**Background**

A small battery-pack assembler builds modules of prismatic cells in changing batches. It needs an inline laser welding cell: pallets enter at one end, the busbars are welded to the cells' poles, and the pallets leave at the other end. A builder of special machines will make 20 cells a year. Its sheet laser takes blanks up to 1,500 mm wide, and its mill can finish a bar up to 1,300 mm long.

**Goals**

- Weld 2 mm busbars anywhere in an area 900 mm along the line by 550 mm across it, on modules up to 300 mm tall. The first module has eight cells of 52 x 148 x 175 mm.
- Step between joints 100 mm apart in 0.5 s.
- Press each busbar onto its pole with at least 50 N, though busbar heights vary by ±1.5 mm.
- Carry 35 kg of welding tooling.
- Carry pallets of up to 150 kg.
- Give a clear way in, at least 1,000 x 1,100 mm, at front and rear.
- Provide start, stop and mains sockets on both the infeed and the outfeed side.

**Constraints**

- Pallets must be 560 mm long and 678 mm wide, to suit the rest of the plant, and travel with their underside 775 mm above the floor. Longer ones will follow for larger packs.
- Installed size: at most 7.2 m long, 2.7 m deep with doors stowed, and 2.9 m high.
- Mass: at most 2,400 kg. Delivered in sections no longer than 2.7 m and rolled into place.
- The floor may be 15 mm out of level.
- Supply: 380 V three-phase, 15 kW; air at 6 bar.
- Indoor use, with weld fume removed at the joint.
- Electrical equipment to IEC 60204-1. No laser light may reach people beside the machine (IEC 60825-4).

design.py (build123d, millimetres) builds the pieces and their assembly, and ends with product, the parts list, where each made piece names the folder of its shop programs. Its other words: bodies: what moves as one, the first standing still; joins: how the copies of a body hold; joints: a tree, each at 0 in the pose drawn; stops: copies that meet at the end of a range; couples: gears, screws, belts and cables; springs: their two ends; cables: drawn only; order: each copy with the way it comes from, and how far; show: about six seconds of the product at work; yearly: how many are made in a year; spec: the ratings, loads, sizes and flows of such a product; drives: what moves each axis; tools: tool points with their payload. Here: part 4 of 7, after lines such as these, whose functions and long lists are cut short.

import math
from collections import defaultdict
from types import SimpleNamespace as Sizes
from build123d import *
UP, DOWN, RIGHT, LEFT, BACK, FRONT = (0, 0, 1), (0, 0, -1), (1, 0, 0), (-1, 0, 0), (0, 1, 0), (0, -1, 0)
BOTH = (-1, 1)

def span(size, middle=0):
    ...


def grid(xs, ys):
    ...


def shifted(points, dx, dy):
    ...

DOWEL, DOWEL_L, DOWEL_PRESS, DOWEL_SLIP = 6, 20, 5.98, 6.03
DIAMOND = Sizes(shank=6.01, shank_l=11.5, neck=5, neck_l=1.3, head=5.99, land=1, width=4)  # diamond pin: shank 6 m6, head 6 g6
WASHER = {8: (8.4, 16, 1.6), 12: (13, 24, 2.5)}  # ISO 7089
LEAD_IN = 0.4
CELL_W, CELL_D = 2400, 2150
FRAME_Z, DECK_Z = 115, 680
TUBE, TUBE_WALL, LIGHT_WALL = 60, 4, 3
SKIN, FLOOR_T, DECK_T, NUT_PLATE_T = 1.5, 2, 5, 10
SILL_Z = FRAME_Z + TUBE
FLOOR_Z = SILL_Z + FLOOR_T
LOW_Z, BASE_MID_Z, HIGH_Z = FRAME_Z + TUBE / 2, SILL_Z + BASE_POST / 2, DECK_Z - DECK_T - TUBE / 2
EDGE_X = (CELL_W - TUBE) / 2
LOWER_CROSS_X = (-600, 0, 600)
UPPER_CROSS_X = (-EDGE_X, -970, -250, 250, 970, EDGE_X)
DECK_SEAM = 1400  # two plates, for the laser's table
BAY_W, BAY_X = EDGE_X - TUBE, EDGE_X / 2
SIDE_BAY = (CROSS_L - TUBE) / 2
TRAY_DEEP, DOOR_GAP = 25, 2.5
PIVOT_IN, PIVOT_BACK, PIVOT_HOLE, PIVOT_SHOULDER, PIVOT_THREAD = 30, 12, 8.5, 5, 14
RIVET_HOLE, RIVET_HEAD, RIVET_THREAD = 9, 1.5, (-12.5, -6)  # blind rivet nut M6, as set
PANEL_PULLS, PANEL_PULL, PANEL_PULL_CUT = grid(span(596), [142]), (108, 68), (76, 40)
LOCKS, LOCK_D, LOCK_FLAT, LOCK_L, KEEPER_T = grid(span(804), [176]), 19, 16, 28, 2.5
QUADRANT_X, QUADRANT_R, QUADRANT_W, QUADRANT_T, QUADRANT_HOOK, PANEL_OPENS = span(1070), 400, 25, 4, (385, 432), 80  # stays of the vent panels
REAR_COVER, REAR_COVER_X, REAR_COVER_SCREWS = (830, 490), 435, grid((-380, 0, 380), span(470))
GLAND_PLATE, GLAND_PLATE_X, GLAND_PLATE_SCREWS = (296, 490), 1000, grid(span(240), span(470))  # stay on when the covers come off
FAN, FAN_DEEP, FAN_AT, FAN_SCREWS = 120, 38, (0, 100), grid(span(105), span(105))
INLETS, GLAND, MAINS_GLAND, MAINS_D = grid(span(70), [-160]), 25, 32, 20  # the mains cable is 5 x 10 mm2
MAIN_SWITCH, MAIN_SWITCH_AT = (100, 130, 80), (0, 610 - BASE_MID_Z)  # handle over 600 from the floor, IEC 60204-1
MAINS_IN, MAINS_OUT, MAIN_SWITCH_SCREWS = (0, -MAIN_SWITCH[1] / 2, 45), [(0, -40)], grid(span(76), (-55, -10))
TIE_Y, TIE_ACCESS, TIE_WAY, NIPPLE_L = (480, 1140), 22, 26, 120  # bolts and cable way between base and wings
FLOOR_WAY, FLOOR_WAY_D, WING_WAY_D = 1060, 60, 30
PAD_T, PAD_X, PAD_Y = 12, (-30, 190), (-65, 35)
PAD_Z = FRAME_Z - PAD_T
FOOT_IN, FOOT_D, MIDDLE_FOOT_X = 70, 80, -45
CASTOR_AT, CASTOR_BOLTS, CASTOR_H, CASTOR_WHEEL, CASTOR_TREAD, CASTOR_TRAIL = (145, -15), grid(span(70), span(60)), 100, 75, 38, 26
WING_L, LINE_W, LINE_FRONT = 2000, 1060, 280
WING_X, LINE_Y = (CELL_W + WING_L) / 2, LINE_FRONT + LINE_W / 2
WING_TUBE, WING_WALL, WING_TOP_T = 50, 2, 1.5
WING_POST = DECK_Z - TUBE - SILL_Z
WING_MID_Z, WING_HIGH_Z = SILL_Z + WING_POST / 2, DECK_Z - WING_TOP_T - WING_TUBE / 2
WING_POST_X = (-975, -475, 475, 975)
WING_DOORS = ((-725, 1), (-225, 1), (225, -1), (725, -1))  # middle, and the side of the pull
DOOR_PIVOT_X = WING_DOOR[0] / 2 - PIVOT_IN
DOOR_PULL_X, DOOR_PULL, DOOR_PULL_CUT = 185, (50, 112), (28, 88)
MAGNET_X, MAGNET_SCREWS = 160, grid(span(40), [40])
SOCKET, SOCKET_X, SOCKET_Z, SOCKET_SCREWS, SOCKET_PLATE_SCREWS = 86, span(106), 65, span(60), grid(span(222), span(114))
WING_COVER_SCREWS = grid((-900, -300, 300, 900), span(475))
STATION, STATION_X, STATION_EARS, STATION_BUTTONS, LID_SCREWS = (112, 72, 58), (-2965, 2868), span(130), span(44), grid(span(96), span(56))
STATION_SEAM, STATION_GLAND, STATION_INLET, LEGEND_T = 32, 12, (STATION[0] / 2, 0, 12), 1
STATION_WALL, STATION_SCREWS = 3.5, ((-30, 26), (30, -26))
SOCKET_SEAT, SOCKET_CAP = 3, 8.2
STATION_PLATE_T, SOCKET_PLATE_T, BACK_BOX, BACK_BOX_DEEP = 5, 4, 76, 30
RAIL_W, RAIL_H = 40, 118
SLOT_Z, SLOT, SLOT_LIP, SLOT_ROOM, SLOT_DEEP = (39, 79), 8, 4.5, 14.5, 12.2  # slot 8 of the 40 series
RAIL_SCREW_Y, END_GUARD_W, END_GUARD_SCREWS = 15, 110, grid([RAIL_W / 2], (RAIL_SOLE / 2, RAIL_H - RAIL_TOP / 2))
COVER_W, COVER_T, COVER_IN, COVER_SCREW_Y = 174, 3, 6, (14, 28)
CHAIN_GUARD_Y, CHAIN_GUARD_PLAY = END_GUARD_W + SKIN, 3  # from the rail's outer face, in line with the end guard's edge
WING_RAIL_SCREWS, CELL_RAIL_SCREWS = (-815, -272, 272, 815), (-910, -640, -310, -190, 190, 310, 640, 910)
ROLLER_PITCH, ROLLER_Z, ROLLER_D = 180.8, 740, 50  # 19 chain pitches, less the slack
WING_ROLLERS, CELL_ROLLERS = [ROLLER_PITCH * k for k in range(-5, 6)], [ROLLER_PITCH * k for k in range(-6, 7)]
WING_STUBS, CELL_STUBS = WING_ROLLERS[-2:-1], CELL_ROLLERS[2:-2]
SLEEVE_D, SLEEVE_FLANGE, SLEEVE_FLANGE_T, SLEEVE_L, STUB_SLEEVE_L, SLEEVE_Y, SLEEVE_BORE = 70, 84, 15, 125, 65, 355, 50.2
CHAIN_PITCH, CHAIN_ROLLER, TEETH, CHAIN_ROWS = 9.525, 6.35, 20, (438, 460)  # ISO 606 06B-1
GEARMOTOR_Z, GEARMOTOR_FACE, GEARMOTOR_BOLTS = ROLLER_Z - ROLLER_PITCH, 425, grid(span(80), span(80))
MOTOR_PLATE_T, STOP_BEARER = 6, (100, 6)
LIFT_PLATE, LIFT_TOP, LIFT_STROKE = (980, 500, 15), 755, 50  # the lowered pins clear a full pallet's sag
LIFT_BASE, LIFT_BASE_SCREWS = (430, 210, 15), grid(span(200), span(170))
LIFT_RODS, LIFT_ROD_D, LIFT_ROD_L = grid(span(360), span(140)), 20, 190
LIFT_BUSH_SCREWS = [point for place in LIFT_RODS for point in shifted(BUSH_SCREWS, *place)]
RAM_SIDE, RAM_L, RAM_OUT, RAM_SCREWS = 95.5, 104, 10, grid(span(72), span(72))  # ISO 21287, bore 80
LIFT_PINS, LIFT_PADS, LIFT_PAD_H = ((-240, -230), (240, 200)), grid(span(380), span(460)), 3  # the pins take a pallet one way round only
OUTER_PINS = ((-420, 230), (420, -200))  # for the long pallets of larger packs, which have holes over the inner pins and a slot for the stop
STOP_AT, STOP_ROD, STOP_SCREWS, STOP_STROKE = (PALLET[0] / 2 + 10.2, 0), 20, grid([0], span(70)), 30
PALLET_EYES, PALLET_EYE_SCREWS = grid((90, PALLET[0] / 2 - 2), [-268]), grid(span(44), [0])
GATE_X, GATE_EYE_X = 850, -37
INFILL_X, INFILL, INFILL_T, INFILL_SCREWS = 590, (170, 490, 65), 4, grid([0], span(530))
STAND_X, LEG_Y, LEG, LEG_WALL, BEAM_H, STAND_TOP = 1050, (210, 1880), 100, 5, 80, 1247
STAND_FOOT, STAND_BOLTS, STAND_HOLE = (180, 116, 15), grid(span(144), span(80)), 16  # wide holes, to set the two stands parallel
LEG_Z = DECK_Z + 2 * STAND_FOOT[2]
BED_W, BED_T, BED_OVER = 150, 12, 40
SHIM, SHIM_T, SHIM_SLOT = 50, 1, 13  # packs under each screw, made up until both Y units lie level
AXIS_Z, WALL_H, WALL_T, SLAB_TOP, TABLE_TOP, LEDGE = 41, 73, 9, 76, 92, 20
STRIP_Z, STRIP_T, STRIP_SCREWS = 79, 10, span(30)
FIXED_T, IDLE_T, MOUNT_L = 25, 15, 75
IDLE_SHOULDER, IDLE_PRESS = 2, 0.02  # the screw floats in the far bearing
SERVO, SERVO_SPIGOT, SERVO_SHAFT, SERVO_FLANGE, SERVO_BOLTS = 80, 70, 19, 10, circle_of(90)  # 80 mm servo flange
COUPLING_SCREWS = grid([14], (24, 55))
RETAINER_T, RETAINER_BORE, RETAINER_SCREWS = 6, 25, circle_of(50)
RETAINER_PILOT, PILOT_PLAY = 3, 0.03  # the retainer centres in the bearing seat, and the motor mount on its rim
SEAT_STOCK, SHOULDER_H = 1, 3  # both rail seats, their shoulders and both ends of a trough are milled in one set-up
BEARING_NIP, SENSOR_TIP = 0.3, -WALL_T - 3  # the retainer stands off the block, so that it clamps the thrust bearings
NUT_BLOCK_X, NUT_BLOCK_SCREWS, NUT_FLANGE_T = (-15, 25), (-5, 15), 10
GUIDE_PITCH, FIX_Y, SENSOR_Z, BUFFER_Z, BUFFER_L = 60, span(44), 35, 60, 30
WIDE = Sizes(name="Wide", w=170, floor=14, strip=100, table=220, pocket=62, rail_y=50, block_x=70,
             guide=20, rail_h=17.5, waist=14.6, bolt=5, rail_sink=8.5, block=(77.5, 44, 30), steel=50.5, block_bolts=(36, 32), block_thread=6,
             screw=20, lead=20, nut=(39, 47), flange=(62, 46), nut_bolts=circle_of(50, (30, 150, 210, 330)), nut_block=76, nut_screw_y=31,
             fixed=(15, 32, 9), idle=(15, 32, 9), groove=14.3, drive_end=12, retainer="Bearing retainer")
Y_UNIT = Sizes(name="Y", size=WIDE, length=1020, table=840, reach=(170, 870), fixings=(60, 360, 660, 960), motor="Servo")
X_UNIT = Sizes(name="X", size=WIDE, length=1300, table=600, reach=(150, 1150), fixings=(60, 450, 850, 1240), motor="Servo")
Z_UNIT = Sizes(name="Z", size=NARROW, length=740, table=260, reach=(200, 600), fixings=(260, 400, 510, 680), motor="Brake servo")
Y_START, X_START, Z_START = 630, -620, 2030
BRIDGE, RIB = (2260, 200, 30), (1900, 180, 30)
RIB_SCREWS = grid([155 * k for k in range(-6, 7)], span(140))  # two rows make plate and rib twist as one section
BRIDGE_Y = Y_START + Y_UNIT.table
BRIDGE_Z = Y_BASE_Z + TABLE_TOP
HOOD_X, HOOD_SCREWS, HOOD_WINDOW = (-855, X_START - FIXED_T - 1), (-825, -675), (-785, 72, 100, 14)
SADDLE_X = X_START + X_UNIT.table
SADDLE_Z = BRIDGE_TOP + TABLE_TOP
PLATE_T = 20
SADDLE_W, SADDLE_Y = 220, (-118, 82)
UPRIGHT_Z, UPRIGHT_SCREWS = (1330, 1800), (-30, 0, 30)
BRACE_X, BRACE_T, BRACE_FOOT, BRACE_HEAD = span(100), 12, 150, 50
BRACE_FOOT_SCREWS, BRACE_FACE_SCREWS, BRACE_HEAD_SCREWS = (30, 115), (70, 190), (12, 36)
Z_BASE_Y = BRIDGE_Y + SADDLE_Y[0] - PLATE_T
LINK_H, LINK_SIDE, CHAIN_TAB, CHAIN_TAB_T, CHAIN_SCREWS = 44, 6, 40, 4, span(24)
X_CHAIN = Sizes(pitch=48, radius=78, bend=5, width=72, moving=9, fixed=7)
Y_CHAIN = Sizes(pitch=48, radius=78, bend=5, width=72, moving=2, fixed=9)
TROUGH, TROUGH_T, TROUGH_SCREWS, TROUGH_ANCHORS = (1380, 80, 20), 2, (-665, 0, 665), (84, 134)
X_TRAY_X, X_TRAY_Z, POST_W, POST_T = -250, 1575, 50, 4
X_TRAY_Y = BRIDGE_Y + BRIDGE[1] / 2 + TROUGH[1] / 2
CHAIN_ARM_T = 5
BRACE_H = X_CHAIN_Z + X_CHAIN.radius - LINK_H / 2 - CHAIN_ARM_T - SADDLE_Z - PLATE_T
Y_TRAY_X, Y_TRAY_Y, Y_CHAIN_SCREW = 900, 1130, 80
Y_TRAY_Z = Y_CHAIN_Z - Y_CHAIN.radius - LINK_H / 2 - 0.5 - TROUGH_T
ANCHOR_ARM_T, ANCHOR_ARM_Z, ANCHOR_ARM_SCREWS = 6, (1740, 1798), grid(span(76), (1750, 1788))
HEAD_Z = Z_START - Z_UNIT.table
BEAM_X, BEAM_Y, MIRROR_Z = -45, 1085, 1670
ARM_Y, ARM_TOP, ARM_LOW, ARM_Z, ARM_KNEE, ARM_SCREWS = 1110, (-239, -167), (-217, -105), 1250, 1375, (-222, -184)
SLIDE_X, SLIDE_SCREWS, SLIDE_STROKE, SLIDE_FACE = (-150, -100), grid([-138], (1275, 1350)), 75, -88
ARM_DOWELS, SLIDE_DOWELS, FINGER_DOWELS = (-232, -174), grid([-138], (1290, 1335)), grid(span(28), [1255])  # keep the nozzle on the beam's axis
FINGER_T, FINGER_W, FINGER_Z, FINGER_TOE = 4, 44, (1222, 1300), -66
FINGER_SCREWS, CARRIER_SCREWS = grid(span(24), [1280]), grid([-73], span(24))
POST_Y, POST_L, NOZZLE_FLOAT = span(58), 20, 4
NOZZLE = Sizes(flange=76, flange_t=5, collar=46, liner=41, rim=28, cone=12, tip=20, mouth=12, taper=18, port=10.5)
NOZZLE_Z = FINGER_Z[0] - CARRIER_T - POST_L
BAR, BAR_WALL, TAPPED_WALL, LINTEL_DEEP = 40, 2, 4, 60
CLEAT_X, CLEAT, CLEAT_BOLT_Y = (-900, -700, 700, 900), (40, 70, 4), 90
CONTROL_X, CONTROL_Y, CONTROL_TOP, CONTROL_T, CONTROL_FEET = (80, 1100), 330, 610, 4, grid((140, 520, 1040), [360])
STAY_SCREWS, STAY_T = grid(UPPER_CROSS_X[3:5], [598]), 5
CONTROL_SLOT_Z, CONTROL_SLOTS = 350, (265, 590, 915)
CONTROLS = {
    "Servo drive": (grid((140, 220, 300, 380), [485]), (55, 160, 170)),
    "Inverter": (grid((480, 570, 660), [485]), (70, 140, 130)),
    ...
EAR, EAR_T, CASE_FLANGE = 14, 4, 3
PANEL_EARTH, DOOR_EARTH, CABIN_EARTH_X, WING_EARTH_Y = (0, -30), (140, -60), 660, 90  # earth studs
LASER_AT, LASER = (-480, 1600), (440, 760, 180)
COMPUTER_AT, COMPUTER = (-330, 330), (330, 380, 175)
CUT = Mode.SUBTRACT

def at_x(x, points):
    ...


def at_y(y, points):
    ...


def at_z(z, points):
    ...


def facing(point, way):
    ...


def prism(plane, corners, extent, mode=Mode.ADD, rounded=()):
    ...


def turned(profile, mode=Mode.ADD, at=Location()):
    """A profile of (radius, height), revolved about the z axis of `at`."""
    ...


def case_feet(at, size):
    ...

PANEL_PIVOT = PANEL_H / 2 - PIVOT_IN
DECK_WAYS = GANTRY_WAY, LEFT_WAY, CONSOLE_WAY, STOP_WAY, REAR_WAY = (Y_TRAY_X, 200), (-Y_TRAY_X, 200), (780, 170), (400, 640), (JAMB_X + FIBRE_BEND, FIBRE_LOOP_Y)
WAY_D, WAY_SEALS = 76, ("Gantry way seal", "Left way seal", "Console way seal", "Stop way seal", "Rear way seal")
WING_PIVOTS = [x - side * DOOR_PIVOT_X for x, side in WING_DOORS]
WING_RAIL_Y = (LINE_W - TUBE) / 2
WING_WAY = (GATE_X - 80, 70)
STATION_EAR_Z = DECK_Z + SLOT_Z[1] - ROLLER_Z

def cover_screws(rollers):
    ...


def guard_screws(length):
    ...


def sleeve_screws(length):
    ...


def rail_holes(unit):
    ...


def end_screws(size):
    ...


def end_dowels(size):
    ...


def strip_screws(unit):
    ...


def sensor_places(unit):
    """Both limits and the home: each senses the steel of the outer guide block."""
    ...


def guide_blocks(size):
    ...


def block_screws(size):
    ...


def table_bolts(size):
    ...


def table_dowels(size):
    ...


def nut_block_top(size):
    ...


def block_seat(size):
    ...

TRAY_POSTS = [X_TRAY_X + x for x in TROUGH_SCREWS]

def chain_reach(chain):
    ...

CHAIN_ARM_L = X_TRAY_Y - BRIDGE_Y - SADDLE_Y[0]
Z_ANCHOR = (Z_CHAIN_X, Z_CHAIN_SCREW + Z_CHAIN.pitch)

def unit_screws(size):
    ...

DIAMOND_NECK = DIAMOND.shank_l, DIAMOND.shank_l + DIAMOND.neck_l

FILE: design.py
def make_diamond_pin():
    """The second pin of a pair. It is pressed in with its lands, on x, across the line to the round dowel, so that it sets only the angle."""
    shank, neck, head, land = DIAMOND.shank / 2, DIAMOND.neck / 2, DIAMOND.head / 2, DIAMOND.land / 2
    low, high = DIAMOND_NECK
    with BuildPart() as pin:
        turned([(0, 0), (shank - LEAD_IN, 0), (shank, LEAD_IN), (shank, low), (neck, low), (neck, high), (head, high),
                (head, DOWEL_L - LEAD_IN), (head - LEAD_IN, DOWEL_L), (0, DOWEL_L)])
        relief = [(-head, land), (0, DIAMOND.width / 2), (head, land), (head, DOWEL), (-head, DOWEL)]
        for side in BOTH:
            prism(Plane.XY, [(side * x, side * y) for x, y in relief], (low, DOWEL_L), CUT)
    return pin.part


# The machine as it is put together
HERE, FACE_FRONT = Location(), Plane.XZ.location
OVER_X, OVER_Y, ABOUT = Rot(180, 0, 0), Rot(0, 180, 0), Rot(0, 0, 180)
TO_REAR = Pos(0, CELL_D) * ABOUT
PLACES, BODIES = defaultdict(list), defaultdict(list, frame=[])
ORDER, JOINS, JOINTS, STOPS, COUPLES, DRIVES, SPRINGS, EARTHS, TREADS = [], [], [], [], [], [], [], {}, {}


def numbers(vector):
    return [round(value, 3) + 0.0 for value in vector]


def join(how, first, *others):
    JOINS.extend([first, other, how] for other in others)


def weld(first, *others):
    join("weld", first, *others)


def stop(joint, at, *between):
    STOPS.append({"joint": joint, "at": at, "between": between})


def drive(joint, by, rated, peak, speed, **more):
    DRIVES.append({"joint": joint, "by": by, "rated": rated, "peak": peak, "speed": speed, **more})


class Stage:
    """A part of the machine: where it stands, the body that it moves with, and the steps that build it."""

    def __init__(self, at, body, steps, name=None):
        self.at, self.body, self.steps, self.name = at, body, steps, name

    def on(self, at=HERE, body=None):
        return Stage(self.at * at, body or self.body, self.steps)

    def aside(self, name, at=HERE, body=None):
        return Stage(self.at * at, body or self.body, [], name)

    def point(self, point):
        return numbers((self.at * Pos(*point)).position)

    def way(self, way):
        return numbers((self.at * Pos(*way)).position - self.at.position)

    def copy(self, piece, place=HERE, body=None):
        PLACES[piece].append(self.at * place)
        BODIES[body or self.body].append(f"{piece}-{len(PLACES[piece])}")
        return BODIES[body or self.body][-1]

    def step(self, names, way=UP, travel=150):
        """`travel` is a length along `way`, or a list of moves from the place outward."""
        route = {"path": [self.way(move) for move in travel]} if isinstance(travel, list) else {"from": self.way(way), "travel": travel}
        self.steps.append({"put": names, **route} if self.steps else {"put": names})
        return names

    def put(self, piece, place=HERE, way=UP, travel=150):
        return self.step([self.copy(piece, place)], way, travel)[0]

    def each(self, piece, places, way=UP, travel=150):
        return self.step([self.copy(piece, place) for place in places], way, travel)

    def unit(self, fixed, moving, place=HERE, way=UP, travel=150, body=None):
        """The two parts of one bought unit."""
        return self.step([self.copy(fixed, place), self.copy(moving, place, body)], way, travel)

    def screws(self, piece, points, way=UP, travel=None):
        return self.each(piece, [facing(point, way) for point in points], way, travel or int(piece.split("x")[-1]) + 10)

    def pin_pair(self, points, way=UP):
        return self.step([self.copy(piece, facing(point, way)) for piece, point in zip(("Dowel", "Diamond pin"), points)], way, 30)

    def mount(self, group, way=UP, travel=150):
        ORDER.append({"group": group.name, "steps": group.steps})
        self.step(["@" + group.name], way, travel)

    def joint(self, name, kind, at, axis, moves=None, **more):
        JOINTS.append({"name": name, "type": kind, "on": self.body, "moves": moves or name, "at": self.point(at), "axis": self.way(axis), **more})


def spots(points):
    return [Pos(*point) for point in points]


PAD_TURNS = {(-1, -1): HERE, (1, -1): OVER_Y, (-1, 1): OVER_X, (1, 1): ABOUT}


def weld_pads(stage, feet, rail):
    for x, y, corner in feet:
        weld(stage.put("Foot pad", Pos(x, y, PAD_Z + PAD_T / 2) * PAD_TURNS[corner], DOWN), rail)

def fit_feet(stage, feet):
    for x, y, corner in feet:
        castor = stage.on(Pos(x - corner[0] * CASTOR_AT[0], y - corner[1] * CASTOR_AT[1], PAD_Z) * Rot(0, 0, 90 * corner[0]))
        castor.unit("Castor fork", "Castor wheel", way=DOWN)
        castor.screws("Cap screw M8x16", at_z(-5, CASTOR_BOLTS), DOWN)
        stage.put("Nut M16", facing((x, y, PAD_Z), DOWN), DOWN)
        stage.unit("Levelling foot", "Foot sole", Pos(x, y), DOWN)


def fit_earth(face, name, metal, travel=30):
    """A stud of its own, masked when the piece is coated, with the earth wire's lug under a nut."""
    weld(face.put("Weld stud", travel=30), metal)
    face.put("Ring terminal", Pos(0, 0, 1), UP, travel)
    face.screws("Nut M6", [(0, 0, 2)], UP, 30)
    EARTHS[name] = face.on(Pos(0, 0, 1))


def fit_pivot_nuts(stage, metal, points, way):
    join("crimp", metal, *stage.screws("Rivet nut", points, way, 30))


def build_base(base):
    """The welded frame, with its floor, deck, side panels and feet."""
    ends, middle = span(CELL_D - TUBE, CELL_D / 2), CELL_D / 2
    front = base.put("Base front rail", Pos(0, ends[0], LOW_Z))
    sides = base.each("Base side tube", [Pos(-EDGE_X, middle, LOW_Z) * OVER_Y, Pos(EDGE_X, middle, LOW_Z)])
    lower = base.each("Base cross tube", [Pos(x, middle, LOW_Z) for x in LOWER_CROSS_X])
    rear = base.put("Base rear rail", Pos(0, ends[1], LOW_Z))
    weld(front, *sides, *lower)
    weld(rear, *sides, *lower)
    floors = []
    for piece, bearers, bolts in (("Left floor", lower[:2], case_feet(LASER_AT, LASER) + case_feet(COMPUTER_AT, COMPUTER)), ("Right floor", lower[1:], CONTROL_FEET)):
        sheet = base.aside(piece.lower(), Pos(0, 0, SILL_Z))
        floors.append(sheet.put(piece))
        weld(floors[-1], *sheet.screws("Weld nut", at_z(0, bolts), DOWN, 30))
        base.mount(sheet)
        weld(floors[-1], front, rear, *bearers)
    front_posts = base.each("Base corner post", [Pos(-EDGE_X, ends[0], BASE_MID_Z), Pos(EDGE_X, ends[0], BASE_MID_Z) * OVER_Y]) + [base.put("Base middle post", Pos(0, ends[0], BASE_MID_Z))]
    rear_posts = base.each("Base post", [Pos(x, ends[1], BASE_MID_Z) for x in (-EDGE_X, 0, EDGE_X)])
    side_posts = base.each("Base post", [Pos(side * EDGE_X, middle, BASE_MID_Z) for side in BOTH])
    front_top = base.put("Base front rail", Pos(0, ends[0], HIGH_Z))
    rear_top = base.put("Base rear rail", Pos(0, ends[1], HIGH_Z) * OVER_Y)
    upper = base.each("Base cross tube", [Pos(x, middle, HIGH_Z) for x in UPPER_CROSS_X])
    weld(front_top, *upper)
    weld(rear_top, *upper)
    for rail, posts, y, z in ((front, front_posts, ends[0], LOW_Z), (front_top, front_posts, ends[0], HIGH_Z), (rear, rear_posts, ends[1], LOW_Z), (rear_top, rear_posts, ends[1], HIGH_Z)):
        weld(rail, *posts, *[base.put("Tube cap", facing((way[0] * CELL_W / 2, y, z), way), way) for way in (LEFT, RIGHT)])
    for side, sill, post, top in zip(BOTH, sides, side_posts, (upper[0], upper[-1])):
        panels = base.each("Base side panel", [Plane((side * CELL_W / 2, y, BASE_MID_Z), BACK, (side, 0, 0)).location for y in span(SIDE_BAY + TUBE, middle)], (side, 0, 0))
        weld(sill, post, *panels)
        weld(top, post, *panels)
    weld(front_top, *base.each("Lock keeper", [Pos(side * BAY_X + x, TRAY_DEEP, HIGH_Z - TUBE / 2) * FACE_FRONT for side in BOTH for x, _ in LOCKS], FRONT))
    weld(base.put("Cell motor plate", Pos(0, LINE_Y), FRONT), *upper[:2])
    for bearer, (x, z) in zip(upper[3:5], STAY_SCREWS):
        weld(bearer, base.put("Plate stay", Pos(x, CONTROL_Y, z) * FACE_FRONT, FRONT))
    decks = []
    for piece, rail, y, bolts in (("Front deck", front_top, LEG_Y[0], shifted(LIFT_BASE_SCREWS, 0, LINE_Y) + grid(CLEAT_X, [CLEAT_BOLT_Y])),
                                  ("Rear deck", rear_top, LEG_Y[1], grid(CLEAT_X, [CELL_D - CLEAT_BOLT_Y]))):
        deck = base.aside(piece.lower(), Pos(0, 0, DECK_Z - DECK_T))
        decks.append(deck.put(piece))
        weld(decks[-1], *deck.each("Nut plate", spots(bolts), DOWN))
        if y < DECK_SEAM:
            weld(decks[-1], deck.put("Stop nut bar", Pos(STOP_AT[0], LINE_Y + STOP_AT[1]) * ABOUT, DOWN))
            weld(decks[-1], deck.put("Cell chain guard", Pos(0, LINE_Y + LINE_W / 2 - CHAIN_GUARD_Y, DECK_T)))
        base.mount(deck)
        weld(decks[-1], rail, *upper, *base.each("Deck pad", [Pos(side * STAND_X, y, DECK_Z) for side in BOTH]))
    feet = [[(x, y, (side, end)) for side, x in ((-1, FOOT_IN - CELL_W / 2), (-1, MIDDLE_FOOT_X), (1, CELL_W / 2 - FOOT_IN))] for end, y in zip(BOTH, span(CELL_D - 2 * FOOT_IN, middle))]
    for row, rail in zip(feet, (front, rear)):
        weld_pads(base, row, rail)
    fit_earth(base.on(facing((0, TUBE, BASE_MID_Z), BACK)), "base", front_posts[2])

    # After coating
    for (x, y), seal in zip(DECK_WAYS, WAY_SEALS):
        join("snap", decks[y > DECK_SEAM], base.unit("Deck grommet", seal, Pos(x, y, DECK_Z))[0])
    for side, floor, post in zip(BOTH, floors, front_posts):
        join("snap", floor, base.put("Floor grommet", Pos(side * FLOOR_WAY, LINE_Y, FLOOR_Z), travel=[(0, 0, 30), (0, CELL_D, 0)]))
        for metal, x, way in ((post, EDGE_X - TUBE / 2, -side), (front_posts[2], TUBE / 2, side)):
            fit_pivot_nuts(base, metal, [(side * x, PIVOT_BACK, BASE_MID_Z - PANEL_PIVOT)], (way, 0, 0))
    fit_feet(base, sum(feet, []))


def bolt_down(floor, feet, thickness):
    floor.screws("Cap screw M5x12", at_z(thickness, feet))


def fit_controls(base):
    floor = base.on(Pos(0, 0, FLOOR_Z))
    for piece, at, size in (("Computer", COMPUTER_AT, COMPUTER), ("Fibre laser", LASER_AT, LASER)):
        floor.put(piece, Pos(*at), BACK, CELL_D)
        bolt_down(floor, case_feet(at, size), CASE_FLANGE)
    plate = base.aside("control plate")
    face = plate.on(Pos(0, CONTROL_Y) * FACE_FRONT)
    join("snap", plate.put("Control plate"), *face.each("Edge guard", spots(grid(CONTROL_SLOTS, [CONTROL_SLOT_Z]))))
    for piece, (places, size) in CONTROLS.items():
        face.each(piece, spots(places))
        face.screws("Button screw M4x8", [p for place in places for p in at_z(EAR_T, shifted(unit_screws(size), *place))])
    base.mount(plate, travel=[(0, 0, 3), (0, CELL_D, 0)])
    bolt_down(floor, CONTROL_FEET, CONTROL_T)
    base.screws("Button screw M5x10", at_y(CONTROL_Y + CONTROL_T, STAY_SCREWS), BACK)


def fit_magnetic_catch(lintel):
    catch = lintel.put("Magnetic catch", way=FRONT)
    lintel.screws("Button screw M4x8", at_z(-4, MAGNET_SCREWS), DOWN)
    return catch


def hang_vent_panels(base):
    for side, hand in zip(BOTH, ("left", "right")):
        name = f"{hand} vent panel"
        bay = base.on(Pos(side * BAY_X, 0, BASE_MID_Z) * FACE_FRONT)
        catch = fit_magnetic_catch(base.on(Pos(side * BAY_X, 0, HIGH_Z - TUBE / 2)))
        panel = bay.aside(name, body=name)
        skin = panel.put("Vent panel")
        stays = panel.each("Panel stay", [Pos(x, -PANEL_PIVOT, -PIVOT_BACK) * FACE_FRONT.inverse() for x in QUADRANT_X], DOWN)
        weld(skin, *stays)
        fit_earth(panel.on(facing((*PANEL_EARTH, -SKIN), DOWN)), name, skin)
        join("snap", skin, *panel.each("Panel pull", spots(PANEL_PULLS)))
        locks = [f"{hand} lock {k + 1}" for k in range(len(LOCKS))]
        panel.each("Lock barrel", spots(LOCKS))
        panel.screws("Lock barrel nut", at_z(-SKIN, LOCKS), DOWN, 50)
        bay.mount(panel, UP, 500)
        for lock, place in zip(locks, LOCKS):
            cam = bay.on(body=lock).put("Lock cam", Pos(*place), DOWN, 60)
            panel.joint(lock, "hinge", (*place, 0), UP, range=[0, 90])
        for way in (LEFT, RIGHT):
            bay.screws("Pivot screw", [(-way[0] * (BAY_W / 2 - RIVET_HEAD - PIVOT_SHOULDER), -PANEL_PIVOT, -PIVOT_BACK)], way, [(50 * way[0], 0, 0), (0, 0, -CELL_D)])
        bay.joint(name, "hinge", (0, -PANEL_PIVOT, -PIVOT_BACK), RIGHT, range=[0, PANEL_OPENS], after=dict.fromkeys(locks, 90), holds_by=[cam, cam.replace("cam", "keeper")])
        stop(name, 0, catch, skin)
        stop(name, PANEL_OPENS, stays[0], "Base front rail-2")


def fit_main_switch(plate):
    """In its own case outside, so that nothing in the base is live when it is off."""
    case = plate.on(Pos(0, 0, SKIN))
    case.put("Main switch")
    plate.screws("Button screw M4x10", at_z(0, MAIN_SWITCH_SCREWS), DOWN)
    plate.screws("Mains gland", at_z(0, MAINS_OUT), DOWN, 50)
    case.screws("Mains gland", [MAINS_IN], FRONT, 50)
    case.put("Main switch handle", Pos(0, 0, MAIN_SWITCH[2]))


def close_base(base):
    for side, hand, piece in zip(BOTH, ("left", "right"), ("Water plate", "Supply cover")):
        end, bay = (base.on(Plane((side * x, CELL_D, BASE_MID_Z), LEFT, BACK).location) for x in (GLAND_PLATE_X, REAR_COVER_X))
        plate = end.aside(piece.lower())
        sheet = plate.put(piece)
        if side > 0:
            fit_earth(plate.on(facing((*PANEL_EARTH, 0), DOWN)), plate.name, sheet)
            fit_main_switch(plate.on(Pos(*MAIN_SWITCH_AT)))
        plate.screws("Cable gland", at_z(SKIN, INLETS), UP, 50)
        plate.screws("Gland nut", at_z(0, INLETS), DOWN, 50)
        end.mount(plate)
        end.screws("Button screw M4x8", at_z(SKIN, GLAND_PLATE_SCREWS))

        cover = bay.aside(f"{hand} rear cover")
        fit_earth(cover.on(facing((*PANEL_EARTH, 0), DOWN)), cover.name, cover.put("Base rear cover"))
        cover.put("Fan", Pos(*FAN_AT), DOWN)
        cover.screws("Button screw M4x45", at_z(SKIN, shifted(FAN_SCREWS, *FAN_AT)))
        cover.screws("Lock nut M4", at_z(-FAN_DEEP, shifted(FAN_SCREWS, *FAN_AT)), DOWN, 30)
        bay.mount(cover)
        bay.screws("Button screw M4x8", at_z(SKIN, REAR_COVER_SCREWS))


def fit_stop(stage, name, screw):
    cylinder = stage.unit("Stop cylinder", "Stop plunger", body=name)
    stage.screws(screw, at_z(8, STOP_SCREWS))
    stage.joint(name, "slide", (0, 0, 0), UP, range=[0, STOP_STROKE])
    drive(name, cylinder, 320, 480, 100)


def fit_pallet_sensor(eye, screw):
    eye.put("Pallet sensor")
    eye.screws(screw, at_z(4, PALLET_EYE_SCREWS))


def fit_lift(deck):
    top = LIFT_TOP - DECK_Z
    under = top - LIFT_PLATE[2]
    lift = deck.aside("lift")
    lift.put("Lift base")
    cylinder = lift.unit("Lift cylinder", "Lift piston rod", way=DOWN, body="lift")
    lift.screws("Cap screw M10x30", at_z(LIFT_BASE[2], RAM_SCREWS))
    lift.each("Ball bush", spots(at_z(LIFT_BASE[2], LIFT_RODS)))
    deck.mount(lift)
    deck.screws("Cap screw M8x30", at_z(LIFT_BASE[2], LIFT_BASE_SCREWS))
    fit_stop(deck.on(Pos(*STOP_AT)), "cell stop", "Cap screw M6x20")
    for place in spots(PALLET_EYES):
        fit_pallet_sensor(deck.on(place), "Button screw M4x8")
    moving = deck.on(body="lift")
    moving.put("Lift spacer", Pos(0, 0, RAM_OUT))
    table = moving.aside("lift table")
    plate = table.put("Lift plate", Pos(0, 0, top))
    for first, second in (LIFT_PINS, OUTER_PINS):
        crosswise = Rot(0, 0, 90 + math.degrees(math.atan2(second[1] - first[1], second[0] - first[0])))
        join("press", plate, table.put("Locating pin", Pos(*first, top)), table.put("Blade pin", Pos(*second, top) * crosswise))
    table.each("Lift pad", spots(at_z(top, LIFT_PADS)))
    table.each("Lift rod", spots(at_z(under, LIFT_RODS)), DOWN)
    table.screws("Countersunk screw M8x25", at_z(top, LIFT_RODS))
    deck.mount(table, UP, 300)
    moving.screws("Countersunk screw M12x80", [(0, 0, top)])
    deck.screws("Cap screw M5x16", at_z(LIFT_BASE[2] + 3, LIFT_BUSH_SCREWS), UP, 100)  # through the plate, once the bushes sit on their rods
    deck.joint("lift", "slide", (0, 0, 0), UP, range=[0, LIFT_STROKE])
    drive("lift", cylinder, 2000, 3000, 50)
    for side in BOTH:
        deck.put("Infill plate", Pos(side * INFILL_X, 0))
        deck.screws("Button screw M5x10", at_z(INFILL_T, shifted(INFILL_SCREWS, side * INFILL_X, 0)))


def fit_conveyor(deck, name, length, rails, trim, screws, rollers, stubs, deck_t):
    """One driven section; `deck` lies under its middle."""
    axis = deck.on(Plane((0, 0, ROLLER_Z - DECK_Z), RIGHT, BACK).location)
    front, rear = deck.on(Pos(0, -LINE_W / 2)), deck.on(ABOUT * Pos(0, -LINE_W / 2))
    shaft = axis.on(Pos(rollers[0], ROLLER_Z - GEARMOTOR_Z))
    gearmotor = shaft.unit("Gearmotor", "Gearmotor shaft", travel=[(0, 0, -45), (0, 120, 0), (60, 0, 0), (0, 0, 1400)], body=name)
    shaft.screws("Cap screw M8x16", at_z(GEARMOTOR_FACE + MOTOR_PLATE_T, GEARMOTOR_BOLTS), UP, [(0, 0, 20), (10, 0, 0), (0, 0, 1000)])
    shaft.joint(name, "hinge", (0, 0, GEARMOTOR_FACE), UP)
    drive(name, gearmotor, 34, 34, 490)  # the inverter limits the torque to 34 Nm, up to 50 Hz; the top speed, at 75 Hz, leaves 23 Nm

    def bolt_rail(rail):
        rail.screws("Cap screw M6x16", at_z(-deck_t, grid(screws, [RAIL_SCREW_Y])), DOWN, [(0, 0, -250), (0, -1000, 0)])

    def fit_roller(stage, body, x):
        spindle, shell, sleeve, ends = ("Stub spindle", "Idle stub" if "idler" in body else "Driven stub", "Stub sleeve", [1]) if x in stubs else ("Roller spindle", "Roller", "Roller sleeve", BOTH)
        roller = stage.aside(body, Pos(x, 0))
        shells[body] = roller.unit(spindle, shell, body=body)[1]
        for end in ends[::-1]:
            flange = roller.on(facing((0, 0, end * SLEEVE_Y), (0, 0, -end)), body)
            TREADS[body] = flange.put(sleeve, way=(0, 0, end), travel=LINE_W)
            flange.screws("Sleeve screw", [(ROLLER_D / 2, 0, z) for z in sleeve_screws(STUB_SLEEVE_L if x in stubs else SLEEVE_L)], RIGHT, 30)
        roller.joint(body, "hinge", (0, 0, SLEEVE_Y), UP)
        stage.mount(roller, DOWN, 150 if x in stubs else [(0, 0, 20), (0, -150, 0)])  # a long roller is lowered into the chain guard's notch, then pushed into the front rail

    shells, bodies = {name: gearmotor[1]}, [f"{name} roller {k + 1}" for k in range(len(rollers))]
    front.put(rails[0])
    bolt_rail(front)
    for k, x in enumerate(stubs):
        fit_roller(axis.on(OVER_X), f"{name} idler {k + 1}", x)
    side = rear.aside(f"{name} rear rail")
    side.put(rails[1])
    side.put(f"{trim} rail liner")
    side.screws("Button screw M5x8", at_y(RAIL_W + SKIN, guard_screws(length)), BACK)
    for body, x in zip(bodies, rollers):
        fit_roller(Stage(axis.at, axis.body, side.steps) if x in stubs else axis, body, x)
    rear.mount(side, travel=[(0, -20, 0), (0, 0, 150)])
    bolt_rail(rear)
    for k, (x, driver, body) in enumerate(zip(rollers, [name, *bodies], bodies)):
        place = Pos(x - ROLLER_PITCH / 2, 0) if k else Pos(x, ROLLER_PITCH / 2) * Rot(0, 0, 90)
        chain = axis.copy("Chain loop", place * Pos(0, 0, CHAIN_ROWS[1 - k % 2]))
        deck.steps.append({"put": [chain], "in_place": "wound"})  # laid round both sprockets and closed with its connecting link
        COUPLES.append({"follows": body, "drive": driver, "ratio": 1, "between": [shells[body], shells[driver]], "belt": chain})
    front.put(f"{trim} rail cover", Pos(0, 0, RAIL_H))
    cover = rear.aside(f"{name} chain cover", Pos(0, 0, RAIL_H))
    weld(cover.put(f"{trim} rail cover"), cover.put(f"{trim} chain skirt", Pos(0, CHAIN_GUARD_Y) * OVER_X, DOWN))
    rear.mount(cover)
    for rail in (front, rear):
        rail.screws("Button screw M5x10", at_z(RAIL_H + COVER_T, cover_screws(rollers)))


def fit_wing_door(bay, name, side, sockets, opens):
    door = bay.aside(name, body=name)
    skin = door.put("Socket door") if sockets else door.put("Wing door", HERE if side > 0 else ABOUT)
    if sockets:
        fit_earth(door.on(facing((*DOOR_EARTH, -SKIN), DOWN)), name, skin)
        plate = door.on(Pos(0, SOCKET_Z, -SKIN))
        plate.put("Socket plate", way=DOWN)
        plate.screws("Button screw M4x8", at_z(SKIN, SOCKET_PLATE_SCREWS))
        outlets = plate.each("Mains socket", spots(grid(SOCKET_X, [0])))
        plate.each("Socket back box", [Pos(x, 0, -SOCKET_PLATE_T) for x in SOCKET_X], DOWN)
        plate.screws("Button screw M4x16", [(x + dx, 0, SOCKET_SEAT) for x in SOCKET_X for dx in SOCKET_SCREWS])
        for outlet, x in zip(outlets, SOCKET_X):
            join("press", outlet, *plate.each("Socket cap", [Pos(x + dx, 0) for dx in SOCKET_SCREWS]))
    join("snap", skin, door.put("Door pull", Pos(side * DOOR_PULL_X, 0)))
    x = -side * DOOR_PIVOT_X
    bay.put("Pivot washer", facing((x, -WING_POST / 2, -PIVOT_BACK), BACK))
    bay.mount(door)
    for way in (BACK, FRONT):
        bay.screws("Pivot screw", [(x, -way[1] * (WING_POST / 2 - RIVET_HEAD - PIVOT_SHOULDER), -PIVOT_BACK)], way, [(0, way[1] * 200, 0), (0, 0, -LINE_W - 50)])
    bay.joint(name, "hinge", (x, 0, -PIVOT_BACK), (0, -side, 0), range=[0, opens])
    return skin


def fit_operator(face, head, wall):
    """A button with its legend plate, and its contacts behind the wall."""
    face.put("Legend plate")
    if head == "Emergency stop":
        face.put(head, Pos(0, 0, LEGEND_T))
        face.put("Stop contact block", Pos(0, 0, -wall), DOWN)
    else:
        face.unit("Button bezel", head, Pos(0, 0, LEGEND_T))
        face.put("Contact block", Pos(0, 0, -wall), DOWN)


def fit_station(rail, name):
    rail.each("Slot nut", [Pos(x, STATION_EAR_Z, -SLOT_LIP) for x in STATION_EARS], RIGHT if rail.at.position.X > 0 else LEFT, 500)
    rail.put("Station plate")
    rail.screws("Button screw M6x16", at_z(STATION_PLATE_T, grid(STATION_EARS, [STATION_EAR_Z])))
    box = rail.on(Pos(0, 0, STATION_PLATE_T))
    box.put("Station box")
    box.screws("Button screw M4x8", at_z(STATION_WALL, STATION_SCREWS))
    box.screws("Station gland", [STATION_INLET], RIGHT, 30)
    lid = box.aside(f"{name} station lid")
    lid.put("Station lid")
    for x, head in zip(STATION_BUTTONS, ("Green button", "Emergency stop")):
        fit_operator(lid.on(Pos(x, 0, STATION[2]) * ABOUT), head, STATION_WALL)
    box.mount(lid)
    box.screws("Button screw M4x35", at_z(STATION[2] - 3, LID_SCREWS))


WINGS = ("infeed", "outfeed")


def build_wing(cell, side, name, station_x):
    wing = cell.aside(f"{name} wing", Pos(side * WING_X, LINE_Y))
    end_x, top_z, out = WING_POST_X[-1], DECK_Z - TUBE / 2, (side, 0, 0)
    sills = [wing.put("Wing front sill", Pos(0, -WING_RAIL_Y, LOW_Z))]
    tie = wing.put("Wing tie tube", Pos(-side * end_x, 0, LOW_Z) * (OVER_Y if side > 0 else HERE))
    lower = [tie, wing.put("Wing cross tube", Pos(side * end_x, 0, LOW_Z))][::side]
    sills.append(wing.put("Wing rear sill", Pos(0, WING_RAIL_Y, LOW_Z)))
    tops, feet = [], [[(corner * (WING_L / 2 - FOOT_IN), end * (LINE_W / 2 - FOOT_IN), (corner, end)) for corner in BOTH] for end in BOTH]
    for end, sill, piece, row in zip(BOTH, sills, ("Wing front rail", "Wing rear rail"), feet):
        posts = wing.each("Wing post", [Pos(x, end * (LINE_W - WING_TUBE) / 2, WING_MID_Z) for x in WING_POST_X])
        tops.append(wing.put(piece, Pos(0, end * WING_RAIL_Y, top_z)))
        weld(sill, *lower, *posts)
        weld(tops[-1], *posts)
        for rail, z in ((sill, LOW_Z), (tops[-1], top_z)):
            weld(rail, wing.put("Tube cap", facing((side * WING_L / 2, end * WING_RAIL_Y, z), out), out))
        weld_pads(wing, row, sill)
    panels = [wing.put("Wing end panel", Pos(way[0] * (WING_L / 2 - 3), 0), way) for way in (LEFT, RIGHT)]
    upper = wing.each("Wing cross tube", [Pos(x, 0, WING_HIGH_Z) for x in WING_POST_X])
    for panel, low, high in zip(panels, lower, (upper[0], upper[-1])):
        weld(panel, low, high)
    weld(wing.put("Wing motor plate", travel=[(0, 0, -200), (600, 0, 0), (0, LINE_W, 0)]), *upper[:2])
    weld(wing.put("Stop bearer", Pos(GATE_X, 0, DECK_Z - WING_TOP_T)), *tops)
    top = wing.put("Wing top", Pos(0, 0, DECK_Z - WING_TOP_T))
    weld(top, wing.put("Wing chain guard", Pos(0, LINE_W / 2 - CHAIN_GUARD_Y, DECK_Z)))
    for piece in (*tops, top):
        weld(piece, *upper)
    fit_earth(wing.on(Pos(-side * end_x, WING_EARTH_Y, LOW_Z + WING_TUBE / 2) * (HERE if side > 0 else ABOUT)), wing.name, tie, [(0, 0, 200), (200, 0, 0), (0, LINE_W, 0)])

    # After coating
    for metal, z, way in ((sills[0], SILL_Z, UP), (tops[0], DECK_Z - TUBE, DOWN)):
        fit_pivot_nuts(wing, metal, at_z(z, grid(WING_PIVOTS, [PIVOT_BACK - LINE_W / 2])), way)
    fit_feet(wing, sum(feet, []))
    deck = wing.on(Pos(0, 0, DECK_Z))
    join("snap", top, deck.put("Wing grommet", Pos(*WING_WAY)))
    fit_stop(deck.on(Pos(GATE_X, 0)), f"{name} stop", "Cap screw M6x16")
    fit_pallet_sensor(deck.on(Pos(GATE_X + GATE_EYE_X, 0) * Rot(0, 0, 90)), "Button screw M4x12")
    fit_conveyor(deck, name, WING_L, ["Wing side rail", "Wing chain rail"], "Wing", WING_RAIL_SCREWS, WING_ROLLERS, WING_STUBS, TUBE_WALL)
    front = wing.on(Pos(0, -LINE_W / 2))
    fit_station(front.on(Pos(station_x - side * WING_X, 0, ROLLER_Z) * FACE_FRONT), name)
    for turn, way in ((HERE, side), (ABOUT, -side)):
        rail_end = deck.on(turn * Pos(way * (WING_L + FLOOR_T) / 2, -LINE_W / 2))
        rail_end.put("Rail end guard", way=(way, 0, 0))
        rail_end.screws("Button screw M4x10", at_x(way * FLOOR_T / 2, END_GUARD_SCREWS), (way, 0, 0))
    for k, (x, pull) in enumerate(WING_DOORS):
        catch = fit_magnetic_catch(front.on(Pos(x + pull * MAGNET_X, 0, DECK_Z - TUBE)))
        door = f"{name} door {k + 1}"
        beside_cell = side * x < WING_POST_X[1]
        stop(door, 0, catch, fit_wing_door(front.on(Pos(x, 0, WING_MID_Z) * FACE_FRONT), door, pull, k == len(WING_DOORS) - 1, 102 if beside_cell else 140))
    cell.mount(wing, out, 300)
    cell.screws("Cap screw M8x16", [(side * (CELL_W / 2 - TUBE_WALL), y, LOW_Z) for y in TIE_Y], (-side, 0, 0), 90)
    cell.screws("Nut M8", [(side * (CELL_W / 2 + WING_WALL), y, LOW_Z) for y in TIE_Y], out, 90)
    cell.screws("Conduit nipple", [(side * (CELL_W / 2 - TUBE), LINE_Y, LOW_Z)], (-side, 0, 0), 150)
    cell.screws("Gland nut", [(side * (CELL_W / 2 + WING_TUBE), LINE_Y, LOW_Z)], out, 50)
    back = cell.on(Plane((side * WING_X, LINE_Y + LINE_W / 2, WING_MID_Z), LEFT, BACK).location)
    back.put("Wing rear cover")
    back.screws("Button screw M4x8", at_z(SKIN, WING_COVER_SCREWS))


def fit_linear_unit(fixed, unit, name, carries, dowelled=True):
    """A covered ball-screw unit; gives the stage of its table, and the two parts of its motor."""
    size, turning = unit.size, f"{name} screw"
    on_axis = Plane((-FIXED_T, 0, AXIS_Z), BACK, LEFT).location
    moving, drive_end = fixed.on(Pos(unit.table, 0), carries), fixed.on(on_axis)
    base = fixed.put(f"{unit.name} trough")
    fixed.screws("Countersunk screw M6x25", at_z(size.floor + SEAT_STOCK, grid(unit.fixings, FIX_Y)))
    fixed.each(f"{unit.name} guide rail", [Pos(0, y, size.floor) for y in span(2 * size.rail_y)])
    fixed.screws(f"Cap screw M{size.bolt}x20", at_z(size.floor + size.rail_h - size.rail_sink, grid(rail_holes(unit), span(2 * size.rail_y))))
    moving.each(f"{size.name} guide block", spots(at_z(size.floor, guide_blocks(size))), RIGHT, unit.length)

    spindle = moving.aside(turning)
    spindle.put(f"{size.name} nut block")
    screw, nut = spindle.step([spindle.copy(f"{unit.name} ball screw", Pos(-unit.table, 0) * on_axis, turning), spindle.copy(f"{size.name} ball nut")], LEFT, unit.length)
    spindle.screws("Cap screw M5x20", at_x(NUT_BLOCK_X[0] - NUT_FLANGE_T, shifted(size.nut_bolts, 0, AXIS_Z)), LEFT)
    carriage = moving.aside(f"{name} table")
    table_copy = carriage.put(f"{size.name} table")
    if dowelled:
        join("press", table_copy, *carriage.pin_pair(at_z(TABLE_TOP - 12, table_dowels(size))))
    carriage.mount(spindle, DOWN)
    carriage.screws("Cap screw M6x16", at_z(nut_block_top(size) + 5.5, grid(NUT_BLOCK_SCREWS, span(2 * size.nut_screw_y))))
    fixed.mount(carriage)
    moving.screws(f"Cap screw M{size.bolt}x25", at_z(block_seat(size), block_screws(size)))

    for piece, x, way, thickness, face in (("bearing block", 0, LEFT, FIXED_T, RIGHT), ("end plate", unit.length, RIGHT, IDLE_T, LEFT)):
        join("press", base, *fixed.screws("Dowel", at_x(x - way[0] * DOWEL_L / 2, end_dowels(size)), way, 30))
        end = fixed.put(f"{size.name} {piece}", Pos(x, 0), way)
        fixed.screws(f"Cap screw M5x{thickness + 10}", at_x(x + way[0] * thickness, end_screws(size)), way)
        fixed.screws("End buffer", [(x, size.rail_y + 5, BUFFER_Z)], face, 15)
    thrust = drive_end.on(Pos(0, 0, BEARING_NIP))
    for k in (2, 1):
        thrust.unit(f"{size.name} thrust outer ring", f"{size.name} thrust inner ring", Pos(0, 0, -RETAINER_PILOT - k * size.fixed[2]), body=turning)
    thrust.put(size.retainer)
    thrust.screws("Cap screw M4x16", at_z(RETAINER_T, RETAINER_SCREWS))
    thrust.on(body=turning).put(f"{size.name} lock nut", Pos(0, 0, -RETAINER_PILOT))
    shaft, far = drive_end.on(body=turning), -FIXED_T - unit.length - IDLE_SHOULDER - size.idle[2]
    join("press", end, drive_end.unit(f"{size.name} idle outer ring", f"{size.name} idle inner ring", Pos(0, 0, far), DOWN, body=turning)[0])
    shaft.put(f"{size.name} circlip", Pos(0, 0, far - 1), DOWN)
    hubs = shaft.aside(f"{name} coupling")
    coupling = hubs.put(f"{size.name} coupling")
    hubs.screws("Cap screw M4x12", at_x(4, COUPLING_SCREWS), RIGHT)
    shaft.mount(hubs)
    drive_end.put("Motor mount")
    motor = drive_end.unit(unit.motor, f"{unit.motor} rotor", Pos(0, 0, MOUNT_L), body=turning)
    drive_end.screws("Cap screw M6x100", at_z(MOUNT_L + SERVO_FLANGE, SERVO_BOLTS))
    join("clamp", coupling, screw, motor[1])
    fixed.screws("Proximity sensor", at_y(size.w / 2, grid(sensor_places(unit), [SENSOR_Z])), BACK, 30)
    fixed.put(f"{unit.name} cover strip")
    fixed.screws("Countersunk screw M4x16", at_z(STRIP_Z + STRIP_T, strip_screws(unit)))
    drive_end.joint(turning, "hinge", (0, 0, 0), UP)
    COUPLES.append({"follows": turning, "drive": unit.name, "ratio": sum(fixed.way(RIGHT)) * 360 / size.lead, "between": [screw, nut], "unit": True})
    return moving.on(Pos(0, 0, TABLE_TOP)), motor


def fit_stand(cell, side, hand):
    stand = cell.aside(f"{hand} stand", Pos(side * STAND_X, 0))
    beam = stand.put("Stand beam", Pos(0, sum(LEG_Y) / 2, STAND_TOP - BEAM_H / 2))
    for y, turn in zip(LEG_Y, (HERE, ABOUT)):
        end = stand.on(Pos(0, y) * turn)
        leg = end.put("Stand leg", Pos(0, 0, LEG_Z), FRONT)
        weld(leg, beam, end.put("Stand foot", Pos(0, 0, LEG_Z - STAND_FOOT[2]), DOWN), end.put("Stand cap", Pos(0, 0, STAND_TOP)))
        weld(end.put("Stand gusset", Pos(0, LEG / 2, STAND_TOP - BEAM_H), RIGHT), leg, beam)
    along = Pos(0, Y_START, STAND_TOP + BED_T) * Rot(0, 0, 90)
    weld(beam, stand.put("Stand bed", along))
    if side > 0:
        weld(beam, *stand.each("Tray arm", [Pos(-LEG / 2, Y_TRAY_Y + y, Y_TRAY_Z - BAR / 2) for y in TROUGH_SCREWS], LEFT))
        fit_tray(stand.on(Pos(Y_TRAY_X - STAND_X, Y_TRAY_Y, Y_TRAY_Z) * Rot(0, 0, 90)), Pos(TROUGH_ANCHORS[0], 0) * ABOUT)
    cell.mount(stand, UP, 300)
    bolts = [p for y in LEG_Y for p in shifted(STAND_BOLTS, side * STAND_X, y)]
    cell.each("Washer M12", spots(at_z(LEG_Z, bolts)))
    cell.screws("Cap screw M12x30", at_z(LEG_Z + WASHER[12][2], bolts))
    bed = cell.on(Pos(side * STAND_X, 0) * along)
    bed.each("Bed shim", [Pos(x, y) * (HERE if y > 0 else ABOUT) for x, y in grid(Y_UNIT.fixings, FIX_Y)])
    return fit_linear_unit(bed.on(Pos(0, 0, SHIM_T)), Y_UNIT, f"{hand} Y", "bridge", dowelled=side < 0)


def fit_tray(stage, fixed_end):
    stage.put("Chain tray")
    stage.screws("Button screw M4x8", at_z(TROUGH_T, grid(TROUGH_SCREWS, [0])))
    anchor = stage.on(fixed_end)
    anchor.put("Wide chain anchor", Pos(0, 0, TROUGH_T))
    anchor.screws("Button screw M5x6", at_z(0, grid([0], CHAIN_SCREWS)), DOWN)


def fit_energy_chain(tab, piece, chain):
    """`tab` lies under the chain's moving end, with x toward that end."""
    tab.steps.append({"put": [tab.copy(piece, Pos(-chain_reach(chain), 0, LINK_H / 2 - chain.radius))], "in_place": "threaded"})
    tab.screws("Button screw M5x10", at_z(CHAIN_TAB_T, grid([0], CHAIN_SCREWS)))

def build_gantry(cell):
    tables, motors = zip(*[fit_stand(cell, side, hand) for side, hand in zip(BOTH, ("left", "right"))])
    bridge = cell.on(Pos(0, BRIDGE_Y, BRIDGE_Z), "bridge")
    beam = bridge.aside("bridge")
    beam.put("Bridge plate")
    beam.put("Bridge rib", way=DOWN)
    beam.screws("Countersunk screw M8x45", at_z(BRIDGE[2], RIB_SCREWS))
    bridge.mount(beam)
    for top in tables:
        top.each("Washer M8", spots(at_z(BRIDGE[2], table_bolts(WIDE))))
        top.screws("Cap screw M8x45", at_z(BRIDGE[2] + WASHER[8][2], table_bolts(WIDE)))
    cell.joint("Y", "slide", (0, BRIDGE_Y, BRIDGE_Z), BACK, "bridge", range=[x - Y_UNIT.table for x in Y_UNIT.reach])
    drive("Y", motors[0], 1350, 4050, 600)  # two motors run in step and give 675 N each; only the left one is named

    saddle, motor = fit_linear_unit(bridge.on(Pos(X_START, 0, BRIDGE[2])), X_UNIT, "X", "saddle")
    bridge.joint("X", "slide", (SADDLE_X, 0, BRIDGE[2] + AXIS_Z), RIGHT, "saddle", range=[x - X_UNIT.table for x in X_UNIT.reach])
    drive("X", motor, 675, 2025, 600)
    bridge.put("Motor hood", Pos(0, 0, BRIDGE[2]))
    bridge.screws("Cap screw M5x12", at_y(BRIDGE[1] / 2 + FLOOR_T, grid(HOOD_SCREWS, [BRIDGE[2] / 2])), BACK)
    bridge.each("Tray post", [Pos(x, BRIDGE[1] / 2) for x in TRAY_POSTS], BACK)
    bridge.screws("Cap screw M5x12", [(x + dx, BRIDGE[1] / 2 + POST_T, BRIDGE[2] / 2) for x in TRAY_POSTS for dx in CHAIN_SCREWS], BACK)
    fit_tray(cell.on(Pos(X_TRAY_X, X_TRAY_Y, X_TRAY_Z), "bridge"), Pos(TROUGH_ANCHORS[1], 0))
    fit_energy_chain(bridge.on(Pos(Y_TRAY_X, Y_CHAIN_SCREW, BRIDGE[2]) * Rot(0, 0, -90)), "Y energy chain", Y_CHAIN)

    knee = saddle.aside("saddle")
    knee.put("Saddle plate")
    knee.each("Saddle brace", [Pos(x, SADDLE_Y[0], PLATE_T) for x in BRACE_X])
    knee.screws("Cap screw M6x25", at_z(7, shifted(grid(BRACE_X, BRACE_FOOT_SCREWS), 0, SADDLE_Y[0])), DOWN)
    saddle.mount(knee)
    saddle.screws("Cap screw M8x25", at_z(PLATE_T - 9, table_bolts(WIDE)))
    upright = cell.on(Pos(SADDLE_X, Z_BASE_Y) * FACE_FRONT, "saddle")
    upright.put("Saddle upright")
    upright.screws("Cap screw M8x25", at_z(-9, grid(UPRIGHT_SCREWS, [SADDLE_Z + PLATE_T / 2])))
    upright.screws("Cap screw M6x25", at_z(-7, shifted(grid(BRACE_X, BRACE_FACE_SCREWS), 0, SADDLE_Z + PLATE_T)))
    arm = saddle.on(Pos(0, SADDLE_Y[0], PLATE_T + BRACE_H))
    arm.put("Chain arm")
    arm.screws("Cap screw M5x12", at_z(CHAIN_ARM_T, grid(BRACE_X, BRACE_HEAD_SCREWS)))
    fit_energy_chain(arm.on(Pos(0, CHAIN_ARM_L, CHAIN_ARM_T)), "X energy chain", X_CHAIN)
    back = upright.on(Pos(-SADDLE_X, 0, -PLATE_T))
    back.put("Anchor arm", way=BACK)
    back.screws("Cap screw M6x16", at_z(-ANCHOR_ARM_T, shifted(ANCHOR_ARM_SCREWS, SADDLE_X, 0)), DOWN)
    anchor = back.on(Pos(*Z_ANCHOR) * Rot(0, 0, 90))
    anchor.put("Narrow chain anchor")
    anchor.screws("Button screw M5x10", at_z(-ANCHOR_ARM_T, grid([0], CHAIN_SCREWS)), DOWN)

    slide, motor = fit_linear_unit(upright.on(Pos(0, Z_START) * Rot(0, 0, -90)), Z_UNIT, "Z", "head")
    upright.joint("Z", "slide", (0, HEAD_Z, AXIS_Z), BACK, "head", range=[Z_UNIT.table - x for x in Z_UNIT.reach[::-1]])
    drive("Z", motor, 1350, 4050, 250, brake=True)
    return slide


def fit_hold_down(head):
    slide = head.unit("Air slide body", "Air slide table", way=FRONT, body="hold-down")
    head.screws("Cap screw M5x50", at_y(2 * BEAM_Y - ARM_Y + 10, SLIDE_SCREWS), FRONT)
    head.joint("hold-down", "slide", (SLIDE_FACE, BEAM_Y, ARM_Z), DOWN, range=[0, SLIDE_STROKE])
    drive("hold-down", slide, 160, 240, 200)
    foot = head.aside("nozzle", Pos(0, BEAM_Y), "hold-down")
    carrier = foot.put("Nozzle carrier", Pos(0, 0, FINGER_Z[0]))
    finger = foot.put("Hold-down finger")
    foot.screws("Cap screw M4x12", at_z(FINGER_Z[0] + FINGER_T, CARRIER_SCREWS))
    join("press", finger, *foot.screws("Small dowel", at_x(SLIDE_FACE + FINGER_T, FINGER_DOWELS), LEFT, 30))
    posts = foot.on(Pos(BEAM_X, 0, NOZZLE_Z))
    for spring, y in zip(posts.each("Nozzle spring", [Pos(0, y, NOZZLE.flange_t) for y in POST_Y], DOWN), POST_Y):
        SPRINGS.append({"copy": spring, "from": ["nozzle", posts.point((0, y, NOZZLE.flange_t))], "to": ["hold-down", posts.point((0, y, POST_L))]})
    floating = posts.on(body="nozzle")
    nozzle = floating.put("Copper nozzle", way=DOWN)
    floating.screws("Gas fitting", [(NOZZLE.collar / 2, 0, NOZZLE.port)], RIGHT, 40)
    post = posts.screws("Nozzle post", at_z(0, grid([0], POST_Y)), DOWN, 50)[0]
    posts.joint("nozzle", "slide", (0, 0, 0), UP, range=[0, NOZZLE_FLOAT])
    stop("nozzle", 0, nozzle, post)
    stop("nozzle", NOZZLE_FLOAT, nozzle, carrier)
    head.mount(foot, travel=[(10, 0, 0), (0, 0, -150)])
    head.on(body="hold-down").screws("Cap screw M5x12", at_x(SLIDE_FACE + FINGER_T, shifted(FINGER_SCREWS, BEAM_Y, 0)), RIGHT)
